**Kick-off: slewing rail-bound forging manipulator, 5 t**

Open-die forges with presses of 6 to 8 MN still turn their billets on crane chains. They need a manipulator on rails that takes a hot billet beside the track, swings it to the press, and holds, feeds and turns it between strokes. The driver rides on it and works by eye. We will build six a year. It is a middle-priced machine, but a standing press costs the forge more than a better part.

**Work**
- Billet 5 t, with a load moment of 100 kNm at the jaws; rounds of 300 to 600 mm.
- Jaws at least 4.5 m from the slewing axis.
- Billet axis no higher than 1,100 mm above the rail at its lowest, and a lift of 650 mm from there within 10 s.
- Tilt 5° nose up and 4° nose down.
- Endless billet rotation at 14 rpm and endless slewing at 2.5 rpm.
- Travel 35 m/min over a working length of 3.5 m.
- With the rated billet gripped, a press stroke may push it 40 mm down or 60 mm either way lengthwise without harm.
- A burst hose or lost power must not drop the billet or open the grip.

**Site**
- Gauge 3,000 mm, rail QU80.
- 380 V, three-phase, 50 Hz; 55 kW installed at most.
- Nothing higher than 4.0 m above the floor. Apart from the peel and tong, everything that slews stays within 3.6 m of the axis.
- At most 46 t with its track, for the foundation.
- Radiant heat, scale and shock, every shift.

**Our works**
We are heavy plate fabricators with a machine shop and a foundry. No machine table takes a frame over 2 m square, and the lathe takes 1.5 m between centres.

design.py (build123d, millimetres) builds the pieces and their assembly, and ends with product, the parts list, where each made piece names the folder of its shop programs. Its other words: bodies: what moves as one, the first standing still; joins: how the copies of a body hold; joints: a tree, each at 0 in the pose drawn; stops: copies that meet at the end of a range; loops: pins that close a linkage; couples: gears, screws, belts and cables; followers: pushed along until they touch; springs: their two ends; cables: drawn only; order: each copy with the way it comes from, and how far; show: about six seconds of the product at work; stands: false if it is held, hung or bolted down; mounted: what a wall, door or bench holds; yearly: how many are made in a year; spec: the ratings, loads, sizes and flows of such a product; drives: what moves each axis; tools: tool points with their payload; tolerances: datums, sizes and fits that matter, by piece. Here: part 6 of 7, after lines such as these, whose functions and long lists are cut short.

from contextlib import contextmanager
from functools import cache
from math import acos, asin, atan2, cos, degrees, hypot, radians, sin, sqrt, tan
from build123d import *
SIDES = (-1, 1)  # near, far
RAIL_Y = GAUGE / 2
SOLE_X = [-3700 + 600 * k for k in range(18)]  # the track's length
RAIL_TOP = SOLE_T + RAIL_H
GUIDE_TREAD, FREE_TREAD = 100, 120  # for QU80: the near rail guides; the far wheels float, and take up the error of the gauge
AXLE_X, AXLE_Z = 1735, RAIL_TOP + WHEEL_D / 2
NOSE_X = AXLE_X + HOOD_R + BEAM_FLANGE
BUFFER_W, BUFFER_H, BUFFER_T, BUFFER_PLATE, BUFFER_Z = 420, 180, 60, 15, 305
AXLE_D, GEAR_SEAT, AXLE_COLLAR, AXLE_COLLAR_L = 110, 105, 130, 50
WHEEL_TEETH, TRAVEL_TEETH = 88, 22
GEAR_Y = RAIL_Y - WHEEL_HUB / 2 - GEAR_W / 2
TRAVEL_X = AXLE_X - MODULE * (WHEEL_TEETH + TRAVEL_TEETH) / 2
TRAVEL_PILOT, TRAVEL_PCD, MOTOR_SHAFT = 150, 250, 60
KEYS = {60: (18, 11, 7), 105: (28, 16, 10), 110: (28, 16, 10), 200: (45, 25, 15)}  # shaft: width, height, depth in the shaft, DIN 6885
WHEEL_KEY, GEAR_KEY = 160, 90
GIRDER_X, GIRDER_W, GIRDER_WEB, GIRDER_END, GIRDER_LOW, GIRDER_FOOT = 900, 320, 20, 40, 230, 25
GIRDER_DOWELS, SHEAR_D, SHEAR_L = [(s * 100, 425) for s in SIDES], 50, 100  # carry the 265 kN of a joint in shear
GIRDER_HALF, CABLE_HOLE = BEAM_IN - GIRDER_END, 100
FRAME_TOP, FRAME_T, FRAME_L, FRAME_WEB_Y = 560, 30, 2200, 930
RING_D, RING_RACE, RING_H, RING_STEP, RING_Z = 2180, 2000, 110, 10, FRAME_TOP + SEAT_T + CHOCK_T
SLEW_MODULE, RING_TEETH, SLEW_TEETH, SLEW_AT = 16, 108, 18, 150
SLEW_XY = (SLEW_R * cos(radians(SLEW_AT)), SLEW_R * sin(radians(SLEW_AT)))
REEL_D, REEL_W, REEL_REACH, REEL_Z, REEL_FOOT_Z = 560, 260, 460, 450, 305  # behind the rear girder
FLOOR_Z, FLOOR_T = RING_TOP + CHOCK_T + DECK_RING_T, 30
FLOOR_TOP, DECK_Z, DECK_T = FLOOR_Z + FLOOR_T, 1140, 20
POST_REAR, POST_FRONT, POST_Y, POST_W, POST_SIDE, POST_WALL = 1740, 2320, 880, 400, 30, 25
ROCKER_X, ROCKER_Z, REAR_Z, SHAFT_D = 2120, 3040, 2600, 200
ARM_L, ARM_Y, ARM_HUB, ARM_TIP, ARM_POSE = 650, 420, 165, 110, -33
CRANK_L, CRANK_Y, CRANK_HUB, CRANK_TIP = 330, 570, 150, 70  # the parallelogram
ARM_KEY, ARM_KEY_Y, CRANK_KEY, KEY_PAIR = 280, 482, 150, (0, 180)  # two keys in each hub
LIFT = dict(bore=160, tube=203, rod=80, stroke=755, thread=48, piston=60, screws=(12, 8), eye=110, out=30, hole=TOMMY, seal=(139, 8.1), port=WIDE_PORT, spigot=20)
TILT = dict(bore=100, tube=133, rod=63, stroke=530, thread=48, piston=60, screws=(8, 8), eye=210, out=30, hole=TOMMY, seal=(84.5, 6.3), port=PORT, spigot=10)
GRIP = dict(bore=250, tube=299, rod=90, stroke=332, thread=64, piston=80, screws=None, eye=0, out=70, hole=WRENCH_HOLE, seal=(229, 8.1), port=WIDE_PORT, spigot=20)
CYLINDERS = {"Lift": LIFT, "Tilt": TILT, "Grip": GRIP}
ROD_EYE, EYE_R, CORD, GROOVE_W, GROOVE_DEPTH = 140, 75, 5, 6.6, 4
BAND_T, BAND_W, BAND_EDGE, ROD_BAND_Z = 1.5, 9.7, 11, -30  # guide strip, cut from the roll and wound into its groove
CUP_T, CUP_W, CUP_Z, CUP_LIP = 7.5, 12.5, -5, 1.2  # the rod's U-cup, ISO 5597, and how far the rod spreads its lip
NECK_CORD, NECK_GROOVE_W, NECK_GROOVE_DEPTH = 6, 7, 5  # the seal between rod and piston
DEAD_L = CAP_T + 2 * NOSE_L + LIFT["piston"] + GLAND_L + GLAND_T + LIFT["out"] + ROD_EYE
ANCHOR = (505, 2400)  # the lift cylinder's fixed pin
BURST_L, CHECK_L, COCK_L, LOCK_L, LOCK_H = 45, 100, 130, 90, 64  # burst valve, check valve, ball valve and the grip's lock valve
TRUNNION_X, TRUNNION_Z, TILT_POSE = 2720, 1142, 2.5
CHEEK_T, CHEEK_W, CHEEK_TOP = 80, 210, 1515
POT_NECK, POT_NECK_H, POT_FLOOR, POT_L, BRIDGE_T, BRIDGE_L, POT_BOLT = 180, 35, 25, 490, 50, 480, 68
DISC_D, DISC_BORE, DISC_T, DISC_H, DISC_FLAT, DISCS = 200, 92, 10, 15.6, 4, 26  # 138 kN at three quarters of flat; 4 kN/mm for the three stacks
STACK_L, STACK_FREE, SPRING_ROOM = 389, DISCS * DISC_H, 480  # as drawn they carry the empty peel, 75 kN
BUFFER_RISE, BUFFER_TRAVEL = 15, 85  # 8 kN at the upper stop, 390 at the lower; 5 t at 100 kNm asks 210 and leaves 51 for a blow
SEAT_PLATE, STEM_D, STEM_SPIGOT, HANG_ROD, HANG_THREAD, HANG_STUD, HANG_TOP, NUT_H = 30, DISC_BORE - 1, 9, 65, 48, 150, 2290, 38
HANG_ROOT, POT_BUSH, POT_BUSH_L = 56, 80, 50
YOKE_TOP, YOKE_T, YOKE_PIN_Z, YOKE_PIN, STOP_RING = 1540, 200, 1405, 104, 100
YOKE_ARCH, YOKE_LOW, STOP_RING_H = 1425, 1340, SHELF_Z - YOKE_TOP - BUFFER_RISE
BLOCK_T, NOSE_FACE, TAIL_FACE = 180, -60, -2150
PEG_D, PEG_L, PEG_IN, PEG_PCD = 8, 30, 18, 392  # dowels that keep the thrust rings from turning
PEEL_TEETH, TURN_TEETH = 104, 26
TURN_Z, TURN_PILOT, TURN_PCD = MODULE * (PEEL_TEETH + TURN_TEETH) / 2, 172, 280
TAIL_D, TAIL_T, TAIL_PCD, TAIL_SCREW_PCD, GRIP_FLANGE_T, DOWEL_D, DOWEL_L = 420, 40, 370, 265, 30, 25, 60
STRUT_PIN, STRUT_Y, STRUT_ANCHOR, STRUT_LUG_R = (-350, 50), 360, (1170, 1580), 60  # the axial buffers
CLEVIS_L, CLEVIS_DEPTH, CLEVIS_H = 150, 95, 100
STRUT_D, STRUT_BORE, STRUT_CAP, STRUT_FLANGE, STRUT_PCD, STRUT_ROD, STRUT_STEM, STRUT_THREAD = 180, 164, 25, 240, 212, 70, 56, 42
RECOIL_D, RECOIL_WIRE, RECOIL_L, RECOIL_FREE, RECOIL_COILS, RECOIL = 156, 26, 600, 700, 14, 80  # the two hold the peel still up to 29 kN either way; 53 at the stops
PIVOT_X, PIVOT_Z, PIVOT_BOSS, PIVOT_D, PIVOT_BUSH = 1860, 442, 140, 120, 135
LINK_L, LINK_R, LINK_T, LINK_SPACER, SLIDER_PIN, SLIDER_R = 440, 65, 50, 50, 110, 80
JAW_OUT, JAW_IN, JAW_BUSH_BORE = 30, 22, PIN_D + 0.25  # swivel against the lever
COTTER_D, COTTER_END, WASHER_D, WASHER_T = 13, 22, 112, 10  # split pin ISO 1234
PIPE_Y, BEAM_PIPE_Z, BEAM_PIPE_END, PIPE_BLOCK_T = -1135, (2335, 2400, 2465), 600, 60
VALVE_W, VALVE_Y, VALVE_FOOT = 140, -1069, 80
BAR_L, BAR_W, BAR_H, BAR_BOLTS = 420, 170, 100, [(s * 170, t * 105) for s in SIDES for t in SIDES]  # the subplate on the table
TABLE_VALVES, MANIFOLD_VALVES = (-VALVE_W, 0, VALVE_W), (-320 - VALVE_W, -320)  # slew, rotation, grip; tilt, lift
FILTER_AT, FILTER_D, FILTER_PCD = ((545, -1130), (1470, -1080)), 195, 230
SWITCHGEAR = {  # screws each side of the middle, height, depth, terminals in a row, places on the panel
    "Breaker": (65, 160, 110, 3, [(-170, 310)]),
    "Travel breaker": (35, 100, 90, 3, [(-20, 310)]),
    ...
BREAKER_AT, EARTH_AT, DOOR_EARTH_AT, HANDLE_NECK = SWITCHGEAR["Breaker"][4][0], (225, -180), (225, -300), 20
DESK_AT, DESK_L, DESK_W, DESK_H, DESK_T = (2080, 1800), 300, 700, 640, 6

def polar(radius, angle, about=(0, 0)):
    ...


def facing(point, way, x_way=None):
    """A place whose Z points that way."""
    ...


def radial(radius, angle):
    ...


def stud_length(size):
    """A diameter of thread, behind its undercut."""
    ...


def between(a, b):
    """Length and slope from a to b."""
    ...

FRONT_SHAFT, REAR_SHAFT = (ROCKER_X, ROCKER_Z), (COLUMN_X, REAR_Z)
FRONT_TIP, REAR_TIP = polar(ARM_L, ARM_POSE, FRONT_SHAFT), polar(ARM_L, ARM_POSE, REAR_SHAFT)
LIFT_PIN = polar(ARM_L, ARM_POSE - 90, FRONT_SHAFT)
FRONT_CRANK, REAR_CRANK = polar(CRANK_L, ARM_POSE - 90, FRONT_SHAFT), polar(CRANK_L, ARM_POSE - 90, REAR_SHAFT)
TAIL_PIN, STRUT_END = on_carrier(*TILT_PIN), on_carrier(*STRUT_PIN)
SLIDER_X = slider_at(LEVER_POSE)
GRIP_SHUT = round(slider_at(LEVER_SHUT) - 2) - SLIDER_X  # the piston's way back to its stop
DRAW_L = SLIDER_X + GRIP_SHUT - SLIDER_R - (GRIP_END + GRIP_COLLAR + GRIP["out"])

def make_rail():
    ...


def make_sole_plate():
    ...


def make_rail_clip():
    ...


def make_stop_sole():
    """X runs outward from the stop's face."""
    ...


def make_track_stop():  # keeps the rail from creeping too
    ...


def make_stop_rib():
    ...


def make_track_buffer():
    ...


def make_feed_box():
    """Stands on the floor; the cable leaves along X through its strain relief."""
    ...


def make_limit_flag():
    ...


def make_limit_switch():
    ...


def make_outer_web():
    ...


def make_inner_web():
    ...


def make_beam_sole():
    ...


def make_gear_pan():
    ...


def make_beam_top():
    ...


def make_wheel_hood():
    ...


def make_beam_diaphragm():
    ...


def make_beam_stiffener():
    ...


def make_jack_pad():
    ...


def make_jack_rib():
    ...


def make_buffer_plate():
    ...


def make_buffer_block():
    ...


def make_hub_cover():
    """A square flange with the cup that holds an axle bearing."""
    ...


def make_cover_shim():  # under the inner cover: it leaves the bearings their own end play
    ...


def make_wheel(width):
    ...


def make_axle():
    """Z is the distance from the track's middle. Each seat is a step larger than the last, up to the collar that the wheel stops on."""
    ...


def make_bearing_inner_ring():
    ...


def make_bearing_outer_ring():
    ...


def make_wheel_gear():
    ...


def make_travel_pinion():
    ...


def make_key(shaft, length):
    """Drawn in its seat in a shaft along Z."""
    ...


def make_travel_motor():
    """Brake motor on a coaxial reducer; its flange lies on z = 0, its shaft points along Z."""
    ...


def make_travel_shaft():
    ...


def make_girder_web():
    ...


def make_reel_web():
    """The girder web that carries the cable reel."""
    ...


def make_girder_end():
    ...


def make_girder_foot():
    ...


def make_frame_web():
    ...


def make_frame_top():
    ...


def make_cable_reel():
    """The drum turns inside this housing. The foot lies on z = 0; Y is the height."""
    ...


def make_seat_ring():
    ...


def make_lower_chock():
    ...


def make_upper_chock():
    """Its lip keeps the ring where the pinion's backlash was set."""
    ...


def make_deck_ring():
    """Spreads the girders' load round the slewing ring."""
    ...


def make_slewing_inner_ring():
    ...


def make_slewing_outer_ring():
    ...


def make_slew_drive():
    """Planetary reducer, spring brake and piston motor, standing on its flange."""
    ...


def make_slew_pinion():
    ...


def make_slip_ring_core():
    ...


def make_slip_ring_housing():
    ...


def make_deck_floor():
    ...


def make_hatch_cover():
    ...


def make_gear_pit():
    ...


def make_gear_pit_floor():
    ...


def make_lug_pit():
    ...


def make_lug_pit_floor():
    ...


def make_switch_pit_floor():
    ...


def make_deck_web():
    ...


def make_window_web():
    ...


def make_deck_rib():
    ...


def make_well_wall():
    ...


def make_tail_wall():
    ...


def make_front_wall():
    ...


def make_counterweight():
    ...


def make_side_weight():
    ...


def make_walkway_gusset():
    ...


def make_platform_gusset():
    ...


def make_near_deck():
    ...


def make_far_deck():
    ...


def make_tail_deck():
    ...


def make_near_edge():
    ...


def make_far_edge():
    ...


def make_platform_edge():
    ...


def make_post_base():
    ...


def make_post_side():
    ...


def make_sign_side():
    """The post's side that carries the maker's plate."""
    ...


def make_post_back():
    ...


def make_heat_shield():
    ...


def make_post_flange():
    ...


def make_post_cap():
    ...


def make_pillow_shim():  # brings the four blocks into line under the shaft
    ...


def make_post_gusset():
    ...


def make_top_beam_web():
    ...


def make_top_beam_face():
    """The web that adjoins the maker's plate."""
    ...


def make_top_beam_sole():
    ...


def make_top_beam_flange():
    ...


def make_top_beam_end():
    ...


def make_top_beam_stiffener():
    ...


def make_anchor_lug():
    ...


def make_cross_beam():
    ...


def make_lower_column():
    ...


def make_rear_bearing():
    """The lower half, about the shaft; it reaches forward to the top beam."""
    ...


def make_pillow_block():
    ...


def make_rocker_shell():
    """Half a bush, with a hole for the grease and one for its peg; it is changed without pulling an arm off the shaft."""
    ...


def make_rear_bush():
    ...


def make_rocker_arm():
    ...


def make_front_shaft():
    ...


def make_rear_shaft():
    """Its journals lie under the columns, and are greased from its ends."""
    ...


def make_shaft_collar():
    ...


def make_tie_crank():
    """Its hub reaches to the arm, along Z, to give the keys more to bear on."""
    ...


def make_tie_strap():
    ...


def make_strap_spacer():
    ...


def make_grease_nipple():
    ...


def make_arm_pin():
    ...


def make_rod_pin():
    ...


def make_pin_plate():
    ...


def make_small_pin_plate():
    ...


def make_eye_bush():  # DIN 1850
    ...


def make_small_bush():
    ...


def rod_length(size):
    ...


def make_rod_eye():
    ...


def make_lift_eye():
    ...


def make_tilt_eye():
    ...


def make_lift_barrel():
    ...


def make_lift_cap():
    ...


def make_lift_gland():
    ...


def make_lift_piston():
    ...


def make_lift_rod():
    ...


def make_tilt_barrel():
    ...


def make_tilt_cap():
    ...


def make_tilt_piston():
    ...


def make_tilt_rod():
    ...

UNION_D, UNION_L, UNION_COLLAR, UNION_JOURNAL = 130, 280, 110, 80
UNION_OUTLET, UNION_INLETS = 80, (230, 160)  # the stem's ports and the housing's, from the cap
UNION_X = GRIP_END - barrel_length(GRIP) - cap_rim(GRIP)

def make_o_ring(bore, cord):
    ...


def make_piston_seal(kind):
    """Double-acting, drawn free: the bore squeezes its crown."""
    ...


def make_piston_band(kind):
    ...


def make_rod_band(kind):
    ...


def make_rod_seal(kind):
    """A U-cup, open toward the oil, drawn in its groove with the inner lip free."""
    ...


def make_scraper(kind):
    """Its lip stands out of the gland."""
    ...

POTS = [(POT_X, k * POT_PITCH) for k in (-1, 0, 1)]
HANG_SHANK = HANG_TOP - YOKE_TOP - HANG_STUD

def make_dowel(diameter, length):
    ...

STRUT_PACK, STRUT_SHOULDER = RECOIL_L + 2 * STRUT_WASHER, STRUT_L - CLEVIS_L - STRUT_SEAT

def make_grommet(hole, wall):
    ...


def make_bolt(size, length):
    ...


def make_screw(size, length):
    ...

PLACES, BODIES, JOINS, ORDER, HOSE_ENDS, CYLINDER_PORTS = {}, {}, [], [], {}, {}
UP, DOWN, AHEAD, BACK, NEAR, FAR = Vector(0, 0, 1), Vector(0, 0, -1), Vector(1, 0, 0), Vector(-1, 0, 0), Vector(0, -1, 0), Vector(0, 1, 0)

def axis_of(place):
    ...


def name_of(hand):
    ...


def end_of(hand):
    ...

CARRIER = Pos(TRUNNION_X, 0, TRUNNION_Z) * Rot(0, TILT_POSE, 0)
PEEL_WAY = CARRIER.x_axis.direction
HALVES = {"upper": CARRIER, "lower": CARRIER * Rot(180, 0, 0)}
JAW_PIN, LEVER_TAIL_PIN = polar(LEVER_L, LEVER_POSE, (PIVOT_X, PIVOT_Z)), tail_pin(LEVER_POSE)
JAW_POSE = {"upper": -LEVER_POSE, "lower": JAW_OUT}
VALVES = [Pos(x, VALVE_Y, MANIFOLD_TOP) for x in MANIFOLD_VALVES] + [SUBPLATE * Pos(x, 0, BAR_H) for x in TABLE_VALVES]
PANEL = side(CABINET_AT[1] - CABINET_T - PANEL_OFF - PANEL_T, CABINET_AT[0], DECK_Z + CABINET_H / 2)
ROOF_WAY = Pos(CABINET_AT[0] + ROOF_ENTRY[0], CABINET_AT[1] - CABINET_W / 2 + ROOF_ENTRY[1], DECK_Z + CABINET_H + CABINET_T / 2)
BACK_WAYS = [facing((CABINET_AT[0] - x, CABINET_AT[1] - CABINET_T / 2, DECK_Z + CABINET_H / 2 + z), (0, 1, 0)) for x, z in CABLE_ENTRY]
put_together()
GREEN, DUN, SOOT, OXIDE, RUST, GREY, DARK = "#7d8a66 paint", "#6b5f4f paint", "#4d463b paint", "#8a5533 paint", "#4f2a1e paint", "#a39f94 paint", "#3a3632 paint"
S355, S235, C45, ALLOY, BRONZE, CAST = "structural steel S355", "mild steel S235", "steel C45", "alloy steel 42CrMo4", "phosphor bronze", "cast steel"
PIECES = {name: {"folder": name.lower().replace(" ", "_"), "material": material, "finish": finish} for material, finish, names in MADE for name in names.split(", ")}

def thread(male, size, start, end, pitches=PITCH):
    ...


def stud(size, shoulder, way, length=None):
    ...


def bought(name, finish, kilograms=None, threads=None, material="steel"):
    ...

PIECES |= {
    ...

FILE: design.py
    "Driver seat": bought("driver's seat on a pedestal", DARK, 25),
    "Dowel": {"bought": f"ISO2338 {DOWEL_D}x{DOWEL_L}"},
    "Small dowel": {"bought": f"ISO2338 {PEG_D}x{PEG_L}"},
    "Shear dowel": {"bought": f"ISO2338 {SHEAR_D}x{SHEAR_L}"},
    "Buffer spring": bought(f"stack of {DISCS} disc springs DIN 2093 {DISC_D}x{DISC_BORE}x{DISC_T} in series, free length {STACK_FREE:.1f}, 1330 N/mm", "blackened steel", material="spring steel"),
    "Split pin": bought(f"split pin ISO 1234 {COTTER_D}x112", "zinc steel") | {"set": True},
    "Nut M6": {"bought": "ISO4032 M6"},
    "Nut M48": bought("hexagon nut M48x3, class 10", "blackened steel", threads=[thread(False, HANG_THREAD, (0, 0, 0), (0, 0, NUT_H))]),
}
for name, shaft, length in (("Wheel key", AXLE_D, WHEEL_KEY), ("Gear key", GEAR_SEAT, GEAR_KEY), ("Pinion key", MOTOR_SHAFT, GEAR_KEY),
                            ("Arm key", SHAFT_D, ARM_KEY), ("Crank key", SHAFT_D, CRANK_KEY)):
    PIECES[name] = bought(f"parallel key DIN 6885 A {KEYS[shaft][0]}x{KEYS[shaft][1]}x{length}", "steel", material=ALLOY if shaft == SHAFT_D else "steel")
for name in PLACES:
    kind, _, size = name.partition(" ")
    if kind == "Seal":
        PIECES[name] = {"bought": f"ORING {size}", "material": "rubber NBR"}
    elif kind in ("Bolt", "Screw"):
        PIECES[name] = {"bought": f"{'ISO4017' if kind == 'Bolt' else 'ISO4762'} {size}", "finish": "blackened steel"}
PIECES["Screw M30x60"] = bought("socket head screw M30x60, class 10.9", "blackened steel", threads=[thread(True, 30, (0, 0, 0), (0, 0, -60))])
PIECES["Bolt M24x110"] = bought("hexagon bolt M24x110, class 10.9", "blackened steel", threads=[thread(True, 24, (0, 0, 0), (0, 0, -110))])
PIECES["Bolt M48x240"] = bought("hexagon bolt M48x3x240, class 10.9", "blackened steel", threads=[thread(True, 48, (0, 0, -120), (0, 0, -240))])
for kind, size in CYLINDERS.items():
    bore, rod = size["bore"], size["rod"]
    PIECES[f"{kind} piston seal"] = bought(f"piston seal ISO 7425-1 {bore}x{size['seal'][0]}x{size['seal'][1]}, 40 MPa", "#2d6ea8 plastic", material="TPU")
    PIECES[f"{kind} rod seal"] = bought(f"U-cup rod seal ISO 5597 {rod}x{rod + 2 * CUP_T:g}x{CUP_W}, 40 MPa", "#2d6ea8 plastic", material="TPU")
    for part, diameter in (("piston", bore), ("rod", rod)):
        PIECES[f"{kind} {part} band"] = bought(f"bronze-filled PTFE guide strip {BAND_W}x{BAND_T}, cut for {diameter}", "brown plastic", material="PTFE") | {"flexible": True}
    if size["screws"]:
        PIECES[f"{kind} scraper"] = bought(f"scraper ring ISO 6195 A {rod}", "#2d6ea8 plastic", material="TPU")
    PIECES[f"{kind} rod"]["threads"] = [stud(size["thread"], 0, -1), stud(size["thread"], rod_length(size), 1)]
    PIECES[f"{kind} piston"]["threads"] = [thread(False, size["thread"], (0, 0, 0), (0, 0, size["piston"] - NECK_GROOVE_W))]
PIECES["Rod eye"]["threads"] = [thread(False, LIFT["thread"], (ROD_EYE, 0, 0), (ROD_EYE - stud_length(LIFT["thread"]) - 6, 0, 0))]
PIECES["Draw rod"]["threads"] = [thread(False, GRIP["thread"], (0, 0, 0), (0, 0, stud_length(GRIP["thread"]) + 6)), thread(False, 48, (0, 0, DRAW_L), (0, 0, DRAW_L - 86))]
for name, shank in (("Buffer rod", HANG_SHANK), ("Middle rod", HANG_SHANK + BRIDGE_T)):
    PIECES[name]["threads"] = [stud(HANG_ROOT, 0, -1), stud(HANG_THREAD, shank, 1, HANG_STUD)]
PIECES["Guide rod"]["threads"] = [stud(STRUT_THREAD, 0, -1)]
PIECES["Strut rod"]["threads"] = [stud(HANG_THREAD, 0, -1), stud(STRUT_THREAD, STRUT_SHOULDER, 1)]
PIECES["Clevis"]["threads"] = [thread(False, STRUT_THREAD, (CLEVIS_L, 0, 0), (CLEVIS_DEPTH, 0, 0))]
PIECES["Yoke cheek"]["threads"] = [thread(False, STRUT_THREAD, (0, CHEEK_TOP, 0), (0, CHEEK_TOP - stud_length(STRUT_THREAD) - 6, 0))]
PIECES["Yoke beam"]["threads"] = [thread(False, HANG_ROOT, (y, YOKE_TOP, x - TRUNNION_X), (y, YOKE_ARCH, x - TRUNNION_X)) for x, y in POTS]


# Axes

def point(at, y=0):
    return [at[0], y, at[1]]


def on(place, x=0, y=0, z=0):
    return list((place * Pos(x, y, z)).position)


def hinge(name, base, body, at, axis=(0, -1, 0), **more):
    """About -Y unless it is said, so that a positive turn raises what lies ahead."""
    return {"name": name, "type": "hinge", "on": base, "moves": body, "at": at, "axis": list(axis), **more}


def slide(name, base, body, at, axis, **more):
    return {"name": name, "type": "slide", "on": base, "moves": body, "at": at, "axis": list(axis), **more}


def loop(first, second, at):
    return {"between": [first, second], "at": at, "axis": [0, 1, 0]}


def toward(start, end):
    x, z = polar(1, between(start, end)[1])
    return x, 0, z


BUFFER_FACE = NOSE_X + BUFFER_PLATE + BUFFER_T
TRAVEL_RANGE = [SOLE_X[0] + BUFFER_FACE, SOLE_X[-1] - BUFFER_FACE]
LIFT_OUT = between(ANCHOR, LIFT_PIN)[0] - LIFT["eye"] - DEAD_L - LIFT["stroke"]
LIFT_RANGE = [-LIFT_OUT, LIFT["stroke"] - LIFT_OUT]  # each cylinder runs from cap to gland; this one lifts the peel by 755
TILT_OUT = between(REAR_TIP, TAIL_PIN)[0] - TILT["eye"] - DEAD_L - TILT["stroke"]
TILT_RANGE = [-TILT_OUT, TILT["stroke"] - TILT_OUT]  # 5 degrees down to 7 up
FULL_TILT_LIFT = 275  # under this lift the tail switch ends the tilt, and stops the lowering, before the tail reaches the deck
GRIP_RANGE = [GRIP_SHUT, GRIP_SHUT + GRIP["stroke"]]
AT_REST = {"buffer": 0, "recoil": 0}
JOINTS = [
    slide("travel", "track", "truck", [0, 0, RAIL_TOP], AHEAD, range=TRAVEL_RANGE, lifts_off=True),
    hinge("slew", "truck", "deck", [0, 0, RING_Z], UP),
    hinge("slew pinion", "deck", "slew pinion", [*SLEW_XY, FLOOR_Z], UP),
    hinge("front rocker", "deck", "front rocker", point(FRONT_SHAFT)),
    hinge("rear rocker", "deck", "rear rocker", point(REAR_SHAFT)),
    hinge("hanger", "front rocker", "hanger", point(FRONT_TIP)),
    slide("buffer", "hanger", "yoke", [TRUNNION_X, 0, YOKE_TOP], UP, range=[-BUFFER_TRAVEL, BUFFER_RISE]),
    hinge("trunnion", "yoke", "carrier", [TRUNNION_X, 0, TRUNNION_Z]),
    hinge("rotate", "carrier", "peel", on(CARRIER), PEEL_WAY),
    hinge("turn pinion", "carrier", "turn pinion", on(CARRIER, TAIL_FACE, 0, TURN_Z), PEEL_WAY),
    slide("grip", "peel", "draw rod", on(CARRIER, SLIDER_X), PEEL_WAY, range=GRIP_RANGE),
]
LOOPS, SPRINGS, FOLLOWERS = [], [], []
COUPLES = [{"follows": "slew pinion", "drive": "slew", "ratio": -RING_TEETH / SLEW_TEETH, "between": ["Slew pinion-1", "Slewing inner ring-1"]},
           {"follows": "turn pinion", "drive": "rotate", "ratio": -PEEL_TEETH / TURN_TEETH, "between": ["Turn pinion-1", "Peel gear-1"]}]

for k, s in enumerate(SIDES):
    hand, near = name_of(s), s < 0
    for j, e in enumerate(SIDES):
        wheel, pinion, copy = f"{hand} {end_of(e)} wheel", f"{hand} {end_of(e)} pinion", 2 * k + j + 1
        JOINTS += [hinge(wheel, "truck", wheel, [e * AXLE_X, s * RAIL_Y, AXLE_Z], (0, 1, 0)), hinge(pinion, "truck", pinion, [e * TRAVEL_X, s * GEAR_Y, AXLE_Z], (0, 1, 0))]
        COUPLES += [{"follows": wheel, "drive": "travel", "between": [f"{'Guide' if near else 'Free'} wheel-{j + 1}", f"Rail-{k + 1}"], "friction": True},
                    {"follows": pinion, "drive": wheel, "ratio": -WHEEL_TEETH / TRAVEL_TEETH, "between": [f"Travel pinion-{copy}", f"Wheel gear-{copy}"]}]
    JOINTS += [
        hinge(f"{hand} lift barrel", "deck", f"{hand} lift barrel", point(ANCHOR, s * POST_Y)),
        slide("lift" if near else "far lift rod", f"{hand} lift barrel", f"{hand} lift rod", point(ANCHOR, s * POST_Y), toward(ANCHOR, LIFT_PIN),
              **({"range": LIFT_RANGE} if near else {})),
        hinge(f"{hand} tie rod", "front rocker", f"{hand} tie rod", point(FRONT_CRANK, s * CRANK_Y)),
        hinge(f"{hand} tilt barrel", "rear rocker", f"{hand} tilt barrel", point(REAR_TIP, s * ARM_Y)),
        slide("tilt" if near else "far tilt rod", f"{hand} tilt barrel", f"{hand} tilt rod", point(REAR_TIP, s * ARM_Y), toward(REAR_TIP, TAIL_PIN),
              **({"range": TILT_RANGE, "after": {"lift": FULL_TILT_LIFT, **AT_REST}} if near else {})),
        hinge(f"{hand} strut tube", "deck", f"{hand} strut tube", point(STRUT_ANCHOR, s * STRUT_Y)),
        slide("recoil" if near else "far strut rod", f"{hand} strut tube", f"{hand} strut rod", point(STRUT_ANCHOR, s * STRUT_Y), toward(STRUT_ANCHOR, STRUT_END),
              **({"range": [-RECOIL, RECOIL], "after": {"lift": 0, "tilt": 0, "buffer": 0}, "holds_by": ["Strut washer-1", "Strut rod-1"]} if near else {})),
    ]
    LOOPS += [loop(f"{hand} lift rod", "front rocker", point(LIFT_PIN, s * POST_Y)), loop(f"{hand} tie rod", "rear rocker", point(REAR_CRANK, s * CRANK_Y)),
              loop(f"{hand} tilt rod", "carrier", point(TAIL_PIN, s * ARM_Y)), loop(f"{hand} strut rod", "carrier", point(STRUT_END, s * STRUT_Y))]
    spring, washers = PLACES["Recoil spring"][k], [f"{hand} {end_of(e)} washer" for e in SIDES]
    JOINTS += [slide(washer, f"{hand} strut tube", washer, on(spring), axis_of(spring), range=sorted([0, -e * (RECOIL + 10)])) for washer, e in zip(washers, SIDES)]
    FOLLOWERS += [{"joint": washers[0], "between": [f"Strut washer-{2 * k + 2}", f"Nut M48-{2 * len(POTS) + k + 1}"], "toward": -1},
                  {"joint": washers[1], "between": [f"Strut washer-{2 * k + 1}", f"Strut rod-{k + 1}"], "toward": 1}]
    SPRINGS.append({"copy": f"Recoil spring-{k + 1}", "from": [washers[1], on(spring, z=RECOIL_L)], "to": [washers[0], on(spring)]})
SPRINGS += [{"copy": f"Buffer spring-{k + 1}", "from": ["hanger", on(seat)], "to": ["yoke", on(seat, z=STACK_L)]} for k, seat in enumerate(PLACES["Buffer spring"])]
STOPS = [{"joint": "travel", "at": TRAVEL_RANGE[0], "between": ["Buffer block-1", "Track buffer-1"]},
         {"joint": "travel", "at": TRAVEL_RANGE[1], "between": ["Buffer block-2", "Track buffer-2"]},
         {"joint": "buffer", "at": BUFFER_RISE, "between": ["Stop ring-1", "Pot shelf-1"]},
         {"joint": "buffer", "at": -BUFFER_TRAVEL, "between": ["Spring seat-1", "Stop tube-1"]},
         *[{"joint": "recoil", "at": s * RECOIL, "between": ["Strut stop-1", "Strut washer-1"]} for s in SIDES]]
for k, (which, half) in enumerate(HALVES.items()):
    axis, swivel = -half.y_axis.direction, [-JAW_IN - JAW_POSE[which], JAW_OUT - JAW_POSE[which]]
    JOINTS += [hinge(f"{which} lever", "peel", f"{which} lever", on(half, PIVOT_X, 0, PIVOT_Z), axis),
               hinge(f"{which} links", "draw rod", f"{which} links", on(half, SLIDER_X, 0, SLIDER_PIN), axis),
               hinge(f"{which} jaw", f"{which} lever", f"{which} jaw", on(half, JAW_PIN[0], 0, JAW_PIN[1]), axis, range=swivel, holds_by="load")]
    LOOPS.append(loop(f"{which} links", f"{which} lever", on(half, LEVER_TAIL_PIN[0], 0, LEVER_TAIL_PIN[1])))
    STOPS += [{"joint": f"{which} jaw", "at": end, "between": [f"Jaw-{k + 1}", f"Jaw lever-{k + 1}"]} for end in swivel]



def lay(diameter, *route):
    """route: a body's name, then what lies on it: points, and ports, whose Z looks out of their part."""
    through = []
    for stop in route:
        if isinstance(stop, str):
            body = stop
        elif isinstance(stop, Location):
            through.append([body, on(stop), list(axis_of(stop) * (-1 if through else 1))])
        else:
            through.append([body, list(stop)])
    return {"d": diameter, "finish": "black rubber", "through": through}


def port(piece, at, way, copy=0):
    """A port or terminal, in the coordinates of its piece."""
    return PLACES[piece][copy] * facing(at, way)


def gallery(line, end):
    """An end of one of the subplate's galleries."""
    return port("Subplate", (end * BAR_L / 2, -25 if line == "pressure" else 40, BAR_H / 2), AHEAD * end)


def service(station, s, hand=1):
    """The A or B port of a station, on that side of the subplate."""
    return port("Subplate", (TABLE_VALVES[station] + 30 * s, hand * BAR_W / 2, 60), FAR * hand)


def round_peel(*points):
    """Points (ahead of the union's flange, radius, angle) of a hose that winds round the grip cylinder."""
    return [on(CARRIER, UNION_X + x, *polar(radius, angle)) for x, radius, angle in points]


def filter_port(piece, angle, z):
    return PLACES[piece][0] * Pos(0, 0, z) * radial(FILTER_D / 2, angle)


def tilt_hose_end(s, k):
    """From behind, round to a port on a tilt cylinder's inner side."""
    case = f"{name_of(s)} tilt barrel"
    end = HOSE_ENDS[f"{case} {k}"]
    return case, end.position + axis_of(end) * 70 + BACK * 80 + UP * 40 * k, end


SUCTION, MAIN_HOSE, WIDE_HOSE, HOSE, THIN_HOSE = 65, 46, 38, 22, 12  # DN51; DN32 for pressure and return; DN25 for lift, slew, rotation and grip; DN12 for tilt; DN6
GREASE_LINE, PILOT_LINES = 8, (-20, 20)  # pilot oil in and out
END = HOSE_ENDS
HOSES = [
    # Pressure: tank, pump, check valve, filter, subplate, manifold, accumulator
    lay(SUCTION, "deck", END["Tank"], port("Pump set", (0, 760, 225), FAR)),
    lay(MAIN_HOSE, "deck", END["pump"], (-1420, 340, 1860), (-1520, -320, 1820), (-1590, -800, 1635), (-1595, -1135, 1495), END["pressure main rear"]),
    lay(MAIN_HOSE, "deck", END["pressure main front"], (-120, -1210, 1435), (120, -1170, 1450), filter_port("Pressure filter", 180, 210)),
    lay(MAIN_HOSE, "deck", filter_port("Pressure filter", 45, 210), (690, -990, 1385), (780, -955, 1485), gallery("pressure", -1)),
    lay(MAIN_HOSE, "deck", gallery("pressure", 1), (1435, -945, 1465), (1475, -890, 1310), (1365, -820, 1195), (920, -865, 1225), END["pressure loop"]),
    lay(MAIN_HOSE, "deck", END["pressure riser"], (-1115, -1090, 1290), (-1130, -1080, 1750), (-1135, -980, 2245), port("Accumulator", (90, 0, 1210), AHEAD)),
    # Return: the accumulator's relief and dump valves, manifold, subplate, filter, cooler, tank
    lay(MAIN_HOSE, "deck", port("Accumulator", (0, 70, 1210), FAR), (-1400, -770, 2320), (-1320, -700, 2185), (-1220, -820, 1715), (-1125, -965, 1285), END["return riser"]),
    lay(MAIN_HOSE, "deck", END["return loop"], (545, -815, 1260), (700, -870, 1450), gallery("return", -1)),
    lay(MAIN_HOSE, "deck", gallery("return", 1), (1540, -850, 1545), (1685, -870, 1445), (1670, -955, 1275), filter_port("Return filter", 30, 80)),
    lay(MAIN_HOSE, "deck", filter_port("Return filter", 215, 80), (1255, -1215, 1190), (895, -1305, 1190), (405, -1295, 1215), (130, -1300, 1430), (-120, -1305, 1430),
        END["return main front"]),
    lay(MAIN_HOSE, "deck", END["return main rear"], (-1595, -1200, 1535), (-1600, -800, 1695), (-1600, -395, 1865), (-1860, 0, 2090), port("Oil cooler", (-10, -190, 200), NEAR)),
    # The leak oil of pump and motors, to the tank
    lay(THIN_HOSE, "deck", port("Pump set", (-115, 620, 225), BACK), (-1630, 560, 1600), (-1700, 800, 2030), END["pump drain"]),
    lay(THIN_HOSE, "deck", port("Slew drive", (-85, 0, 670), BACK), (-1000, 600, 1600), (-1640, 920, 2060), END["slew drain"]),
    lay(THIN_HOSE, "carrier", port("Turn motor", (-75, 0, -350), BACK), "deck", (900, 540, 2080), (750, 700, 1850), (300, 1000, 1750), (-600, 1020, 1800), (-1640, 1030, 2060), END["turn drain"]),
    # Pilot oil, from its own tank to each valve in turn, and back
    lay(THIN_HOSE, "deck", port("Pilot pump", (65, 0, 35), AHEAD), (-2080, -600, 3150), (-2020, -650, 2800), (-1400, -780, 2560), (-750, -1020, 2640), port("Valve", (-25, PILOT_LINES[0], 150), BACK)),
    lay(THIN_HOSE, "deck", port("Valve", (-25, PILOT_LINES[1], 150), BACK), (-750, -960, 2600), (-1400, -700, 2450), (-2300, -520, 2370), END["Header"]),
    *[lay(THIN_HOSE, "deck", port("Valve", (25, y, 150), AHEAD, k), port("Valve", (-25, y, 150), BACK, k + 1)) for k in (0, 2, 3) for y in PILOT_LINES],
    *[lay(THIN_HOSE, "deck", port("Valve", (25, y, 150), AHEAD, 1), (-238 - y / 2, -1030 + y, 2645), (-190 - y, -940 + y, 2590), (-165 - y, -895 + y, 2200), (100, -930 + y, 1900), (700, -930 + y, 1700),
          port("Valve", (-25, y, 150), BACK, 2)) for y in PILOT_LINES],
    # Lift
    lay(WIDE_HOSE, "deck", END["beam pipe 0"], (845, -1140, 2265), (880, -1100, 2075), (790, -970, 2000), (695, -875, 2110), "near lift barrel", END["near lift barrel 0"]),
    lay(WIDE_HOSE, "deck", END["beam pipe 2"], (935, -1140, 2355), (1065, -1065, 2070), (1300, -915, 1990), (1470, -875, 2105), "near lift barrel", END["near lift barrel 1"]),
    lay(WIDE_HOSE, "deck", END["far lift 0"], (-410, -915, 2105), (-645, -765, 2000), (-745, -395, 1995), (-720, 375, 2000), (-450, 590, 1990), (-5, 635, 2005), (560, 860, 2015),
        "far lift barrel", END["far lift barrel 0"]),
    lay(WIDE_HOSE, "deck", END["far lift 1"], (-345, -925, 2080), (-645, -770, 1955), (-750, -400, 1940), (-725, 380, 1930), (-450, 595, 1935), (5, 615, 1930), (905, 965, 1950),
        (1405, 965, 2010), (1500, 895, 2150), "far lift barrel", END["far lift barrel 1"]),
    # Tilt
    *[lay(HOSE, "deck", END[f"tilt {k} branch"], (-620, -800, z), (-640, -520, z - 200), (-450, -470, z - 585 - 135 * k), *tilt_hose_end(-1, k))
      for k, z in enumerate(BEAM_PIPE_Z[::-2])],
    *[lay(HOSE, "deck", END[f"tilt {k}"], (-700, -1040, z), (-710, -500, z - 50), (-700, 250, z - 150), (-450, 470, z - 585 - 135 * k), *tilt_hose_end(1, k))
      for k, z in enumerate(BEAM_PIPE_Z[::-2])],
    # Slew, along the well
    lay(WIDE_HOSE, "deck", service(0, -1), (880, -725, 1510), (580, -710, 1355), (-10, -665, 1305), (-470, -535, 1280), (-820, -335, 1335), (-945, 240, 1355),
        port("Slew drive", (-85, 0, 555), BACK)),
    lay(WIDE_HOSE, "deck", service(0, 1), (875, -630, 1515), (465, -605, 1470), (-5, -620, 1500), (-505, -585, 1440), (-870, -360, 1375), (-940, 250, 1425),
        port("Slew drive", (-85, 0, 615), BACK)),
    # Rotation
    lay(WIDE_HOSE, "deck", service(1, -1), (1100, -605, 1710), (1025, -680, 2060), (735, -615, 2215), "carrier", on(CARRIER, -1920, -45, 790), port("Turn motor", (0, 75, -325), FAR)),
    lay(WIDE_HOSE, "deck", service(1, 1), (1210, -610, 1700), (1140, -700, 2085), (865, -625, 2205), "carrier", on(CARRIER, -1830, -115, 780), port("Turn motor", (0, 75, -375), FAR)),
    # Grip: valve, accumulators, rotary union, barrel. The opening line lifts the lock valve
    lay(WIDE_HOSE, "deck", service(2, -1), (1165, -665, 1475), (705, -570, 1250), (110, -670, 1360), (-185, -605, 1410),
        "carrier", port("Union housing", (UNION_D / 2, 0, UNION_INLETS[0]), AHEAD)),
    lay(WIDE_HOSE, "deck", service(2, 1), (1200, -655, 1510), (715, -560, 1310), (245, -610, 1350), (-60, -600, 1400),
        "carrier", port("Union housing", (UNION_D / 2, 0, UNION_INLETS[1]), AHEAD)),
    lay(WIDE_HOSE, "peel", END["union opening"], *round_peel((-74, 150, 153), (-54, 182, 184), (0, 197, 222), (56, 194, 250), (60, 200, 321)), END["grip barrel 0"]),
    lay(WIDE_HOSE, "peel", END["union closing"], *round_peel((-50, 160, 335), (40, 185, 20), (65, 185, 105), (75, 180, 180), (135, 180, 255), (220, 180, 325)),
        port("Lock valve", (-LOCK_L, 0, 30), BACK)),
    lay(8, "peel", port("Union stem", (-UNION_D / 2, 0, UNION_OUTLET), BACK),
        *round_peel((-80, 125, 15), (-60, 160, 80), (-10, 170, 130), (45, 165, 190), (100, 165, 260), (160, 170, 330), (280, 175, 20), (405, 195, 25)),
        port("Lock valve", (-60, -35, 30), NEAR)),
    # On the grip's closing line two accumulators follow the shrinking billet, and a pressure switch watches them
    lay(THIN_HOSE, "deck", service(2, 1, -1), (1290, -1110, 1560), (1385, -1040, 1620), port("Grip accumulator", (0, 0, 530), UP)),
    lay(HOSE, "deck", port("Grip accumulator", (47, 0, 440), AHEAD), port("Grip accumulator", (-47, 0, 440), BACK, 1)),
    lay(HOSE, "deck", END["beam pipe 1"], (870, -1190, 2300), (1060, -1110, 2000), (1230, -990, 1810), port("Grip accumulator", (-47, 0, 440), BACK)),
    # Grease for the peel's sleeves
    lay(GREASE_LINE, "deck", port("Grease pump", (30, -100, 400), NEAR), (1500, 560, 1850), (2000, 230, 1950), "carrier", on(CARRIER, -270, 40, 330), port("Grease union", (0, 0, 12), UP)),
    lay(GREASE_LINE, "deck", port("Grease pump", (-30, -100, 400), NEAR), (1150, 600, 1900), (900, 580, 1850), "carrier", END["tail sleeve"]),
]

# Supply rails
#   380 V, 3 phases, 125 A: floor box, cable reel, slip ring, junction box, main breaker with its door handle, line contactor.
#   24 V DC, 16 A: control transformer, fused on both sides.
#   Earth: a core of each cable and a way of the slip ring, to a screw of its own on the switch panel, and a strap from there to the door.
# Drivers and inputs
#   Line contactor: the on key pulls it in and its own contact holds it. The off key, the stop button or a loss of mains drops it: all motors stop,
#     the brakes fall in, the valves shut and the accumulator is dumped, and nothing starts again until the on key is pressed.
#   Travel motors, 4 x 9 A: breaker 50 A and inverter, by the slip ring. The lever sets speed and way; each limit switch bars one way.
#   Pump motor, 70 A: its starter, with overload relay. Gauge contacts, thermostat and the tank's level switch lie in its coil circuit.
#   Travel brakes, pilot pump, cooler fan and grease pump, 0.8 to 2 A: a motor starter each, whose breaker is set to that load.
#   Valves, 1.3 A each: their levers set the flow, up to the stated speeds. The tail switch bars lowering and tilting up. The brakes of slewing and rotation are lifted by oil.
#   The pressure switch tops the grip up.
# In the cabinet the phases run as single cores. Each cable is drawn as one sheath that ends on one of its terminals
POWER_POLES = {"pump": 0, "travel": 3, "brakes": 6, "pilot pump": 9, "fan": 12, "grease pump": 15, "earth": 19}
CONTROL_POLES = {"thermostat": 8, "level switch": 10, "desk": 14, "manifold": 28, "table": 33, "tail switch": 39, "dump valve": 41, "coils": 43, "inverter": 45, "24 V": 46}
POWER, TRAVEL_LOOM, MOTOR_LEAD, LEAD, WIRE = 28, 24, 16, 12, 8  # 4 x 35 mm2; 4 x 10 and 6 x 1.5; 7 x 2.5; 4 x 2.5 or signals; signals
MAIN_CORE, CORE, THIN_CORE = 11, 7, 4  # 35, 10 and 2.5 mm2


def terminal(piece, k, upper, copy=0):
    half, height, depth, poles, _ = SWITCHGEAR[piece]
    return port(piece, ((half - 12) * ((2 * k + 1) / poles - 1), upper * height * 0.375, depth * 0.6 + 6), UP, copy)


def pole(load, upper, phase=0):
    strip, poles = ("Power strip", POWER_POLES) if load in POWER_POLES else ("Control strip", CONTROL_POLES)
    return terminal(strip, poles[load] + phase, upper)


def phases(piece, upper, copy=0):
    """The three terminals of a unit, or of a load on the strip."""
    return [terminal(piece, k, upper, copy) if piece in SWITCHGEAR else pole(piece, upper, k) for k in range(3)]


def jumper(diameter, start, end, out):
    """A wire that arches out from the switch panel."""
    middle = (start.position + end.position) / 2
    return lay(diameter, "deck", start, (middle.X, PANEL.position.Y - out, middle.Z), end)


def cores(diameter, starts, ends, out):
    return [jumper(diameter, start, end, out) for start, end in zip(starts, ends)]


def way_out(entry, load, x=0, z=0):
    """From a terminal strip through a grommet in the cabinet's back."""
    start, hole = pole(load, -1), Pos(x, 0, z) * BACK_WAYS[entry]
    turn = (start.position + hole.position) / 2
    return ["deck", start, (turn.X, PANEL.position.Y - 130, turn.Z), on(hole, z=-40), on(hole, z=30)]


STARTERS = ("brakes", "pilot pump", "fan", "grease pump")
FEEDS = [phases("Contactor", -1), *[phases("Motor starter", 1, k) for k in range(len(STARTERS))]]
COILS = [pole("coils", 1), *[port("Motor starter", (0, 0, 100), UP, k) for k in (3, 2, 1, 0)], port("Contactor", (0, 0, 130), UP), port("Pump starter", (0, 0, 130), UP)]
CABLES = [
    lay(POWER, "track", port("Feed box", (220, 0, 50), AHEAD), (-3800, 0, 20), (-2400, 0, 20), "truck", port("Cable reel", (0, REEL_Z - REEL_D / 2 + 45, REEL_REACH + 220), UP)),
    lay(POWER, "truck", port("Cable reel", (220, REEL_Z, REEL_REACH - 140), DOWN), (-1230, -180, 455), (-1130, -20, 457), (-GIRDER_X, 0, 457), (-700, 0, 457), (-130, 0, 465), (-25, 0, 550),
        port("Slip ring core", (-25, 0, 60), DOWN)),
    *[lay(MOTOR_LEAD, "truck", port("Slip ring core", (15 + 11 * e, (14 - 4 * e) * s, 60), DOWN), (15 + 11 * e, (14 - 4 * e) * s, 520), (200 * e, 22 * s, 420), ((GIRDER_X - 200) * e, 22 * s, 420),
          ((GIRDER_X + 170) * e, 22 * s, 420), (1170 * e, 160 * s, 405), port("Travel motor", (0, 175, -520), DOWN, 2 * k + j)) for k, s in enumerate(SIDES) for j, e in enumerate(SIDES)],
    *[lay(WIRE, "truck", port("Slip ring core", (-15, 33 * s, 60), DOWN), (-15, 36 * s, 520), (0, 500 * s, 300), (0, 930 * s, 230), (0, 1130 * s, 150), port("Limit switch", (0, 25 * s, 35), (0, s, 0), k))
      for k, s in enumerate(SIDES)],
    # From the slip ring over the deck's tail to the junction box, and up to the cabinet: supply, and the travel's power, brakes and switches
    *[lay(d, "deck", port("Slip ring housing", (-60, 20 * s - 215, FLOOR_TOP - FRAME_TOP + 35), BACK), (-500, 20 * s - 260, 880), (-850, 20 * s - 480, 1050), (-1100, 20 * s - 620, 1215),
          (-1500, 20 * s - 650, 1290), (-2100, 20 * s - 620, 1290), (-2450, 20 * s - 780, 1210), (-2720, 20 * s - 990, 1215), (-2860, 20 * s - 1100, 1080), (-2850, 20 * s - 1220, 860),
          (-2720 + 50 * s, 20 * s - 1300, 770), port("Junction box", (60 * s - 60, -110, -160), DOWN)) for s, d in zip(SIDES, (POWER, TRAVEL_LOOM))],
    lay(POWER, "deck", port("Junction box", (-150, -100, 55), (1, 0, 2)), (-2430, -1285, 1340), (-2165, -1270, 1490), (-1925, -1255, 1720), (-1795, -1250, 1950), (-1758, -1245, 2200), (-1756, -1160, 2300),
        on(ROOF_WAY, -13, 0, 55), on(ROOF_WAY, -13, 0, -25), (-1850, -1090, 2080), (-2030, -1060, 2060), terminal("Breaker", 1, 1)),
    lay(TRAVEL_LOOM, "deck", port("Junction box", (-100, -100, 55), (1, 0, 2)), (-2415, -1285, 1315), (-2148, -1270, 1468), (-1903, -1255, 1703), (-1768, -1250, 1942), (-1730, -1240, 2190), (-1730, -1160, 2300),
        on(ROOF_WAY, 14, 0, 55), on(ROOF_WAY, 14, 0, -25), (-1715, -1110, 2000), (-1740, -1125, 1600), (-1950, -1080, 1370), pole("travel", -1)),
    *cores(MAIN_CORE, phases("Breaker", -1), phases("Contactor", 1), 140),
    *cores(MAIN_CORE, phases("Contactor", -1), phases("Pump starter", 1), 215),
    *cores(MAIN_CORE, phases("Pump starter", -1), phases("pump", 1), 180),
    *cores(CORE, phases("Contactor", -1), phases("Travel breaker", 1), 240),
    *cores(CORE, phases("Travel breaker", -1), phases("Inverter", 1), 190),
    *cores(CORE, phases("Inverter", -1), phases("travel", 1), 200),
    *[wire for starts, ends in zip(FEEDS, FEEDS[1:]) for wire in cores(CORE, starts, ends, 130)],
    *[wire for k, load in enumerate(STARTERS) for wire in cores(THIN_CORE, phases("Motor starter", -1, k), phases(load, 1), 100)],
    *cores(CORE, phases("Breaker", -1)[1:], phases("Transformer", -1), 170),
    jumper(WIRE, terminal("Transformer", 3, -1), pole("24 V", 1), 250),
    jumper(WIRE, terminal("Inverter", 3, -1), pole("inverter", 1), 170),
    *cores(THIN_CORE, COILS, COILS[1:], 160),
    jumper(CORE, pole("earth", 1), PANEL * Pos(*EARTH_AT, 6), 90),
    jumper(CORE, PANEL * Pos(*EARTH_AT, 6), port("Nut M6", (0, 0, 9), UP), 150),
    lay(POWER, *way_out(3, "pump"), (-2000, -600, 1250), (-1680, -250, 1500), port("Pump set", (-90, 0, 420), BACK)),
    lay(LEAD, *way_out(2, "fan", 16), (-1940, -680, 1400), (-1780, -150, 1900), (-1740, 300, 2080), port("Oil cooler", (140, 0, 205), AHEAD)),
    lay(LEAD, *way_out(2, "pilot pump", -16), (-2050, -740, 1500), (-2110, -800, 2400), (-2110, -800, 3150), (-2280, -800, 3320), port("Pilot pump", (0, -150, 160), NEAR)),
    lay(WIRE, *way_out(2, "thermostat", 0, 12), (-1990, -680, 1400), (-2300, -150, 1950), (-2400, 50, 2040), port("Thermostat", (0, 0, 55), UP)),
    lay(WIRE, *way_out(2, "level switch", 0, -12), (-1970, -660, 1380), (-2070, -200, 1930), (-2090, -70, 2040), port("Level switch", (0, 0, 55), UP)),
    lay(LEAD, *way_out(1, "grease pump", -14), (-1810, -600, 1160), (-1720, -200, 1155), (-1720, 700, 1155), (-1480, 1220, 1155), (-1100, 1250, 1155), (400, 1250, 1155), (800, 1200, 1155), (1100, 950, 1250), port("Grease pump", (-100, 0, 400), BACK)),
    lay(20, *way_out(1, "desk", 10), (-1780, -600, 1165), (-1690, -200, 1160), (-1690, 700, 1160), (-1480, 1180, 1160), (-1100, 1210, 1185), (400, 1280, 1185), (1250, 1300, 1160), (1750, 1560, 1165), (2020, 1770, 1220), (2080, 1800, 1500),
        port("Lever bank", (0, 0, 0), DOWN)),
    *[lay(WIRE, "deck", port("Lever bank", (18 * s, 0, 0), DOWN), (DESK_AT[0], DESK_AT[1] - 80 * s, 1650), (DESK_AT[0], DESK_AT[1] - 210 * s, 1650), port(button, (0, 0, -50), DOWN))
      for s, button in zip(SIDES, ("Start button", "Stop button"))],
    lay(LEAD, *way_out(0, "manifold", -14), (-1700, -700, 1400), (-1660, -700, 1900), (-1200, -690, 2350), (-700, -860, 2640), port("Valve", (0, 120, 158), FAR)),
    lay(LEAD, *way_out(0, "table", 14), (-1600, -690, 1170), (-1300, -670, 1160), (-600, -630, 1165), (-300, -620, 1165), (100, -650, 1170), (500, -690, 1200), (820, -660, 1560), port("Valve", (0, 120, 158), FAR, 2)),
    lay(WIRE, *way_out(0, "dump valve", 0, 14), (-1720, -720, 1420), (-1640, -760, 1950), (-1560, -850, 2520), (-1490, -930, 2620), port("Accumulator", (-40, -25, 1400), UP)),
    lay(WIRE, *way_out(0, "tail switch", 0, -14), (-1600, -660, 1155), (-1150, -590, 1160), (-980, -590, 1080), (-700, -590, 840), (-100, -560, 835), (5, -528, 825), (45, -528, 720), (130, -495, 695),
        port("Limit switch", (-30, 0, 35), BACK, 2)),
    *[lay(WIRE, "deck", port("Valve", (0, 110, 182), UP, k), on(VALVES[k], VALVE_W / 2, 100, 245), port("Valve", (0, 90, 182), UP, k + 1)) for k in (0, 2, 3)],
    lay(WIRE, "deck", port("Valve", (0, 120, 158), FAR, 1), (-250, -910, 2650), port("Gauge", (0, 20, 105), FAR, 1)),
    lay(WIRE, "deck", port("Gauge", (0, 20, 105), FAR), (-175, -1020, 2670), port("Gauge", (0, 0, 139), UP, 1)),
    lay(WIRE, "deck", port("Gauge", (0, 0, 139), UP), (-170, -1180, 2660), (-140, -1265, 2470), port("Pressure switch", (0, 0, 55), UP)),
]

if __name__ == "__main__":
    assembly = Compound(children=[
        *[at * make_sole_plate() for at in PLACES["Sole plate"]],  # Sole plate
        *[at * make_stop_sole() for at in PLACES["Stop sole"]],  # Stop sole
        *[at * make_track_stop() for at in PLACES["Track stop"]],  # Track stop
        *[at * make_stop_rib() for at in PLACES["Stop rib"]],  # Stop rib
        *[at * make_limit_flag() for at in PLACES["Limit flag"]],  # Limit flag
        *[at * make_rail() for at in PLACES["Rail"]],  # Rail
        *[at * make_rail_clip() for at in PLACES["Rail clip"]],  # Rail clip
        *[at * make_bolt(20, 70) for at in PLACES["Bolt M20x70"]],  # Bolt M20x70
        *[at * make_track_buffer() for at in PLACES["Track buffer"]],  # Track buffer
        *[at * make_bolt(16, 45) for at in PLACES["Bolt M16x45"]],  # Bolt M16x45
        *[at * make_feed_box() for at in PLACES["Feed box"]],  # Feed box
        *[at * make_frame_top() for at in PLACES["Frame top"]],  # Frame top
        *[at * make_girder_web() for at in PLACES["Girder web"]],  # Girder web
        *[at * make_frame_web() for at in PLACES["Frame web"]],  # Frame web
        *[at * make_reel_web() for at in PLACES["Reel web"]],  # Reel web
        *[at * make_girder_foot() for at in PLACES["Girder foot"]],  # Girder foot
        *[at * make_girder_end() for at in PLACES["Girder end"]],  # Girder end
        *[at * make_dowel(SHEAR_D, SHEAR_L) for at in PLACES["Shear dowel"]],  # Shear dowel
        *[at * make_seat_ring() for at in PLACES["Seat ring"]],  # Seat ring
        *[at * make_grommet(CABLE_HOLE, GIRDER_WEB) for at in PLACES["Girder grommet"]],  # Girder grommet
        *[at * make_beam_sole() for at in PLACES["Beam sole"]],  # Beam sole
        *[at * make_inner_web() for at in PLACES["Inner web"]],  # Inner web
        *[at * make_outer_web() for at in PLACES["Outer web"]],  # Outer web
        *[at * make_beam_diaphragm() for at in PLACES["Beam diaphragm"]],  # Beam diaphragm
        *[at * make_beam_top() for at in PLACES["Beam top"]],  # Beam top
        *[at * make_wheel_hood() for at in PLACES["Wheel hood"]],  # Wheel hood
        *[at * make_beam_stiffener() for at in PLACES["Beam stiffener"]],  # Beam stiffener
        *[at * make_jack_pad() for at in PLACES["Jack pad"]],  # Jack pad
        *[at * make_jack_rib() for at in PLACES["Jack rib"]],  # Jack rib
        *[at * make_screw(30, 60) for at in PLACES["Screw M30x60"]],  # Screw M30x60
        *[at * make_buffer_plate() for at in PLACES["Buffer plate"]],  # Buffer plate
        *[at * make_buffer_block() for at in PLACES["Buffer block"]],  # Buffer block
        *[at * make_bolt(12, 30) for at in PLACES["Bolt M12x30"]],  # Bolt M12x30
        *[at * make_wheel(GUIDE_TREAD) for at in PLACES["Guide wheel"]],  # Guide wheel
        *[at * make_wheel_gear() for at in PLACES["Wheel gear"]],  # Wheel gear
        *[at * make_axle() for at in PLACES["Axle"]],  # Axle
        *[at * make_key(AXLE_D, WHEEL_KEY) for at in PLACES["Wheel key"]],  # Wheel key
        *[at * make_key(GEAR_SEAT, GEAR_KEY) for at in PLACES["Gear key"]],  # Gear key
        *[at * make_cover_shim() for at in PLACES["Cover shim"]],  # Cover shim
        *[at * make_bearing_inner_ring() for at in PLACES["Bearing inner ring"]],  # Bearing inner ring
        *[at * make_bearing_outer_ring() for at in PLACES["Bearing outer ring"]],  # Bearing outer ring
        *[at * make_hub_cover() for at in PLACES["Hub cover"]],  # Hub cover
        *[at * make_bolt(16, 50) for at in PLACES["Bolt M16x50"]],  # Bolt M16x50
        *[at * make_grease_nipple() for at in PLACES["Grease nipple"]],  # Grease nipple
        *[at * make_travel_motor() for at in PLACES["Travel motor"]],  # Travel motor
        *[at * make_travel_shaft() for at in PLACES["Travel motor shaft"]],  # Travel motor shaft
        *[at * make_key(MOTOR_SHAFT, GEAR_KEY) for at in PLACES["Pinion key"]],  # Pinion key
        *[at * make_travel_pinion() for at in PLACES["Travel pinion"]],  # Travel pinion
        *[at * make_gear_pan() for at in PLACES["Gear pan"]],  # Gear pan
        *[at * make_screw(6, 12) for at in PLACES["Screw M6x12"]],  # Screw M6x12
        *[at * make_limit_switch() for at in PLACES["Limit switch"]],  # Limit switch
        *[at * make_wheel(FREE_TREAD) for at in PLACES["Free wheel"]],  # Free wheel
        *[at * make_cable_reel() for at in PLACES["Cable reel"]],  # Cable reel
        *[at * make_bolt(16, 35) for at in PLACES["Bolt M16x35"]],  # Bolt M16x35
        *[at * make_lower_chock() for at in PLACES["Lower chock"]],  # Lower chock
        *[at * make_slewing_inner_ring() for at in PLACES["Slewing inner ring"]],  # Slewing inner ring
        *[at * make_slewing_outer_ring() for at in PLACES["Slewing outer ring"]],  # Slewing outer ring
        *[at * make_bolt(24, 130) for at in PLACES["Bolt M24x130"]],  # Bolt M24x130
        *[at * make_upper_chock() for at in PLACES["Upper chock"]],  # Upper chock
        *[at * make_deck_floor() for at in PLACES["Deck floor"]],  # Deck floor
        *[at * make_deck_ring() for at in PLACES["Deck ring"]],  # Deck ring
        *[at * make_gear_pit() for at in PLACES["Gear pit"]],  # Gear pit
        *[at * make_gear_pit_floor() for at in PLACES["Gear pit floor"]],  # Gear pit floor
        *[at * make_lug_pit() for at in PLACES["Lug pit"]],  # Lug pit
        *[at * make_switch_pit_floor() for at in PLACES["Switch pit floor"]],  # Switch pit floor
        *[at * make_lug_pit_floor() for at in PLACES["Lug pit floor"]],  # Lug pit floor
        *[at * make_tail_wall() for at in PLACES["Tail wall"]],  # Tail wall
        *[at * make_deck_web() for at in PLACES["Deck web"]],  # Deck web
        *[at * make_window_web() for at in PLACES["Window web"]],  # Window web
        *[at * make_well_wall() for at in PLACES["Well wall"]],  # Well wall
        *[at * make_counterweight() for at in PLACES["Counterweight"]],  # Counterweight
        *[at * make_bolt(24, 300) for at in PLACES["Bolt M24x300"]],  # Bolt M24x300
        *[at * make_side_weight() for at in PLACES["Side weight"]],  # Side weight
        *[at * make_deck_rib() for at in PLACES["Deck rib"]],  # Deck rib
        *[at * make_front_wall() for at in PLACES["Front wall"]],  # Front wall
        *[at * make_near_deck() for at in PLACES["Near deck"]],  # Near deck
        *[at * make_walkway_gusset() for at in PLACES["Walkway gusset"]],  # Walkway gusset
        *[at * make_far_deck() for at in PLACES["Far deck"]],  # Far deck
        *[at * make_platform_gusset() for at in PLACES["Platform gusset"]],  # Platform gusset
        *[at * make_near_edge() for at in PLACES["Near edge"]],  # Near edge
        *[at * make_far_edge() for at in PLACES["Far edge"]],  # Far edge
        *[at * make_platform_edge() for at in PLACES["Platform edge"]],  # Platform edge
        *[at * make_tail_deck() for at in PLACES["Tail deck"]],  # Tail deck
        *[at * make_hatch_cover() for at in PLACES["Hatch cover"]],  # Hatch cover
        *[at * make_bolt(10, 25) for at in PLACES["Bolt M10x25"]],  # Bolt M10x25
        *[at * make_slip_ring_core() for at in PLACES["Slip ring core"]],  # Slip ring core

        *[at * make_slip_ring_housing() for at in PLACES["Slip ring housing"]],  # Slip ring housing
        *[at * make_bolt(12, 50) for at in PLACES["Bolt M12x50"]],  # Bolt M12x50
        *[at * make_bolt(12, 35) for at in PLACES["Bolt M12x35"]],  # Bolt M12x35
        *[at * make_slew_drive() for at in PLACES["Slew drive"]],  # Slew drive
        *[at * make_slew_pinion() for at in PLACES["Slew pinion"]],  # Slew pinion
        *[at * make_bolt(20, 60) for at in PLACES["Bolt M20x60"]],  # Bolt M20x60
        *[at * make_post_base() for at in PLACES["Post base"]],  # Post base
        *[at * make_post_side() for at in PLACES["Post side"]],  # Post side
        *[at * make_sign_side() for at in PLACES["Sign side"]],  # Sign side
        *[at * make_post_back() for at in PLACES["Post back"]],  # Post back
        *[at * make_heat_shield() for at in PLACES["Heat shield"]],  # Heat shield
        *[at * make_post_flange() for at in PLACES["Post flange"]],  # Post flange
        *[at * make_post_cap() for at in PLACES["Post cap"]],  # Post cap
        *[at * make_post_gusset() for at in PLACES["Post gusset"]],  # Post gusset
        *[at * make_dowel(DOWEL_D, DOWEL_L) for at in PLACES["Dowel"]],  # Dowel
        *[at * make_pillow_shim() for at in PLACES["Pillow shim"]],  # Pillow shim
        *[at * make_lower_column() for at in PLACES["Lower column"]],  # Lower column
        *[at * make_rear_bearing() for at in PLACES["Rear bearing"]],  # Rear bearing
        *[at * make_top_beam_sole() for at in PLACES["Top beam sole"]],  # Top beam sole
        *[at * make_anchor_lug() for at in PLACES["Anchor lug"]],  # Anchor lug
        *[at * make_top_beam_flange() for at in PLACES["Top beam flange"]],  # Top beam flange
        *[at * make_top_beam_web() for at in PLACES["Top beam web"]],  # Top beam web
        *[at * make_top_beam_face() for at in PLACES["Top beam face"]],  # Top beam face
        *[at * make_top_beam_end() for at in PLACES["Top beam end"]],  # Top beam end
        *[at * make_top_beam_stiffener() for at in PLACES["Top beam stiffener"]],  # Top beam stiffener
        *[at * make_cross_beam() for at in PLACES["Cross beam"]],  # Cross beam
        *[at * make_lift_barrel() for at in PLACES["Lift barrel"]],  # Lift barrel
        *[at * make_lift_cap() for at in PLACES["Lift cap"]],  # Lift cap
        *[at * make_lift_eye() for at in PLACES["Lift eye"]],  # Lift eye
        *[at * make_eye_bush() for at in PLACES["Eye bush"]],  # Eye bush
        *[at * make_lift_rod() for at in PLACES["Lift rod"]],  # Lift rod
        *[at * make_o_ring(43, 6) for at in PLACES["Seal 43x6"]],  # Seal 43x6
        *[at * make_lift_piston() for at in PLACES["Lift piston"]],  # Lift piston
        *[at * make_piston_seal("Lift") for at in PLACES["Lift piston seal"]],  # Lift piston seal
        *[at * make_piston_band("Lift") for at in PLACES["Lift piston band"]],  # Lift piston band
        *[at * make_lift_gland() for at in PLACES["Lift gland"]],  # Lift gland
        *[at * make_o_ring(154, 5) for at in PLACES["Seal 154x5"]],  # Seal 154x5
        *[at * make_rod_band("Lift") for at in PLACES["Lift rod band"]],  # Lift rod band
        *[at * make_rod_seal("Lift") for at in PLACES["Lift rod seal"]],  # Lift rod seal
        *[at * make_scraper("Lift") for at in PLACES["Lift scraper"]],  # Lift scraper
        *[at * make_screw(12, 50) for at in PLACES["Screw M12x50"]],  # Screw M12x50
        *[at * make_rod_eye() for at in PLACES["Rod eye"]],  # Rod eye
        *[at * make_arm_pin() for at in PLACES["Arm pin"]],  # Arm pin
        *[at * make_pin_plate() for at in PLACES["Pin plate"]],  # Pin plate
        *[at * make_bolt(16, 30) for at in PLACES["Bolt M16x30"]],  # Bolt M16x30
        *[at * make_pillow_block() for at in PLACES["Pillow block"]],  # Pillow block
        *[at * make_dowel(PEG_D, PEG_L) for at in PLACES["Small dowel"]],  # Small dowel
        *[at * make_rocker_shell() for at in PLACES["Rocker shell"]],  # Rocker shell
        *[at * make_front_shaft() for at in PLACES["Front shaft"]],  # Front shaft
        *[at * make_key(SHAFT_D, ARM_KEY) for at in PLACES["Arm key"]],  # Arm key
        *[at * make_rocker_arm() for at in PLACES["Rocker arm"]],  # Rocker arm
        *[at * make_tie_crank() for at in PLACES["Tie crank"]],  # Tie crank
        *[at * make_small_bush() for at in PLACES["Small bush"]],  # Small bush
        *[at * make_key(SHAFT_D, CRANK_KEY) for at in PLACES["Crank key"]],  # Crank key
        *[at * make_tie_strap() for at in PLACES["Tie strap"]],  # Tie strap
        *[at * make_strap_spacer() for at in PLACES["Strap spacer"]],  # Strap spacer
        *[at * make_rod_pin() for at in PLACES["Rod pin"]],  # Rod pin
        *[at * make_small_pin_plate() for at in PLACES["Small pin plate"]],  # Small pin plate
        *[at * make_rear_shaft() for at in PLACES["Rear shaft"]],  # Rear shaft
        *[at * make_shaft_collar() for at in PLACES["Shaft collar"]],  # Shaft collar
        *[at * make_rear_bush() for at in PLACES["Rear bush"]],  # Rear bush
        *[at * make_tilt_barrel() for at in PLACES["Tilt barrel"]],  # Tilt barrel
        *[at * make_tilt_cap() for at in PLACES["Tilt cap"]],  # Tilt cap
        *[at * make_tilt_eye() for at in PLACES["Tilt eye"]],  # Tilt eye
        *[at * make_tilt_rod() for at in PLACES["Tilt rod"]],  # Tilt rod
        *[at * make_tilt_piston() for at in PLACES["Tilt piston"]],  # Tilt piston
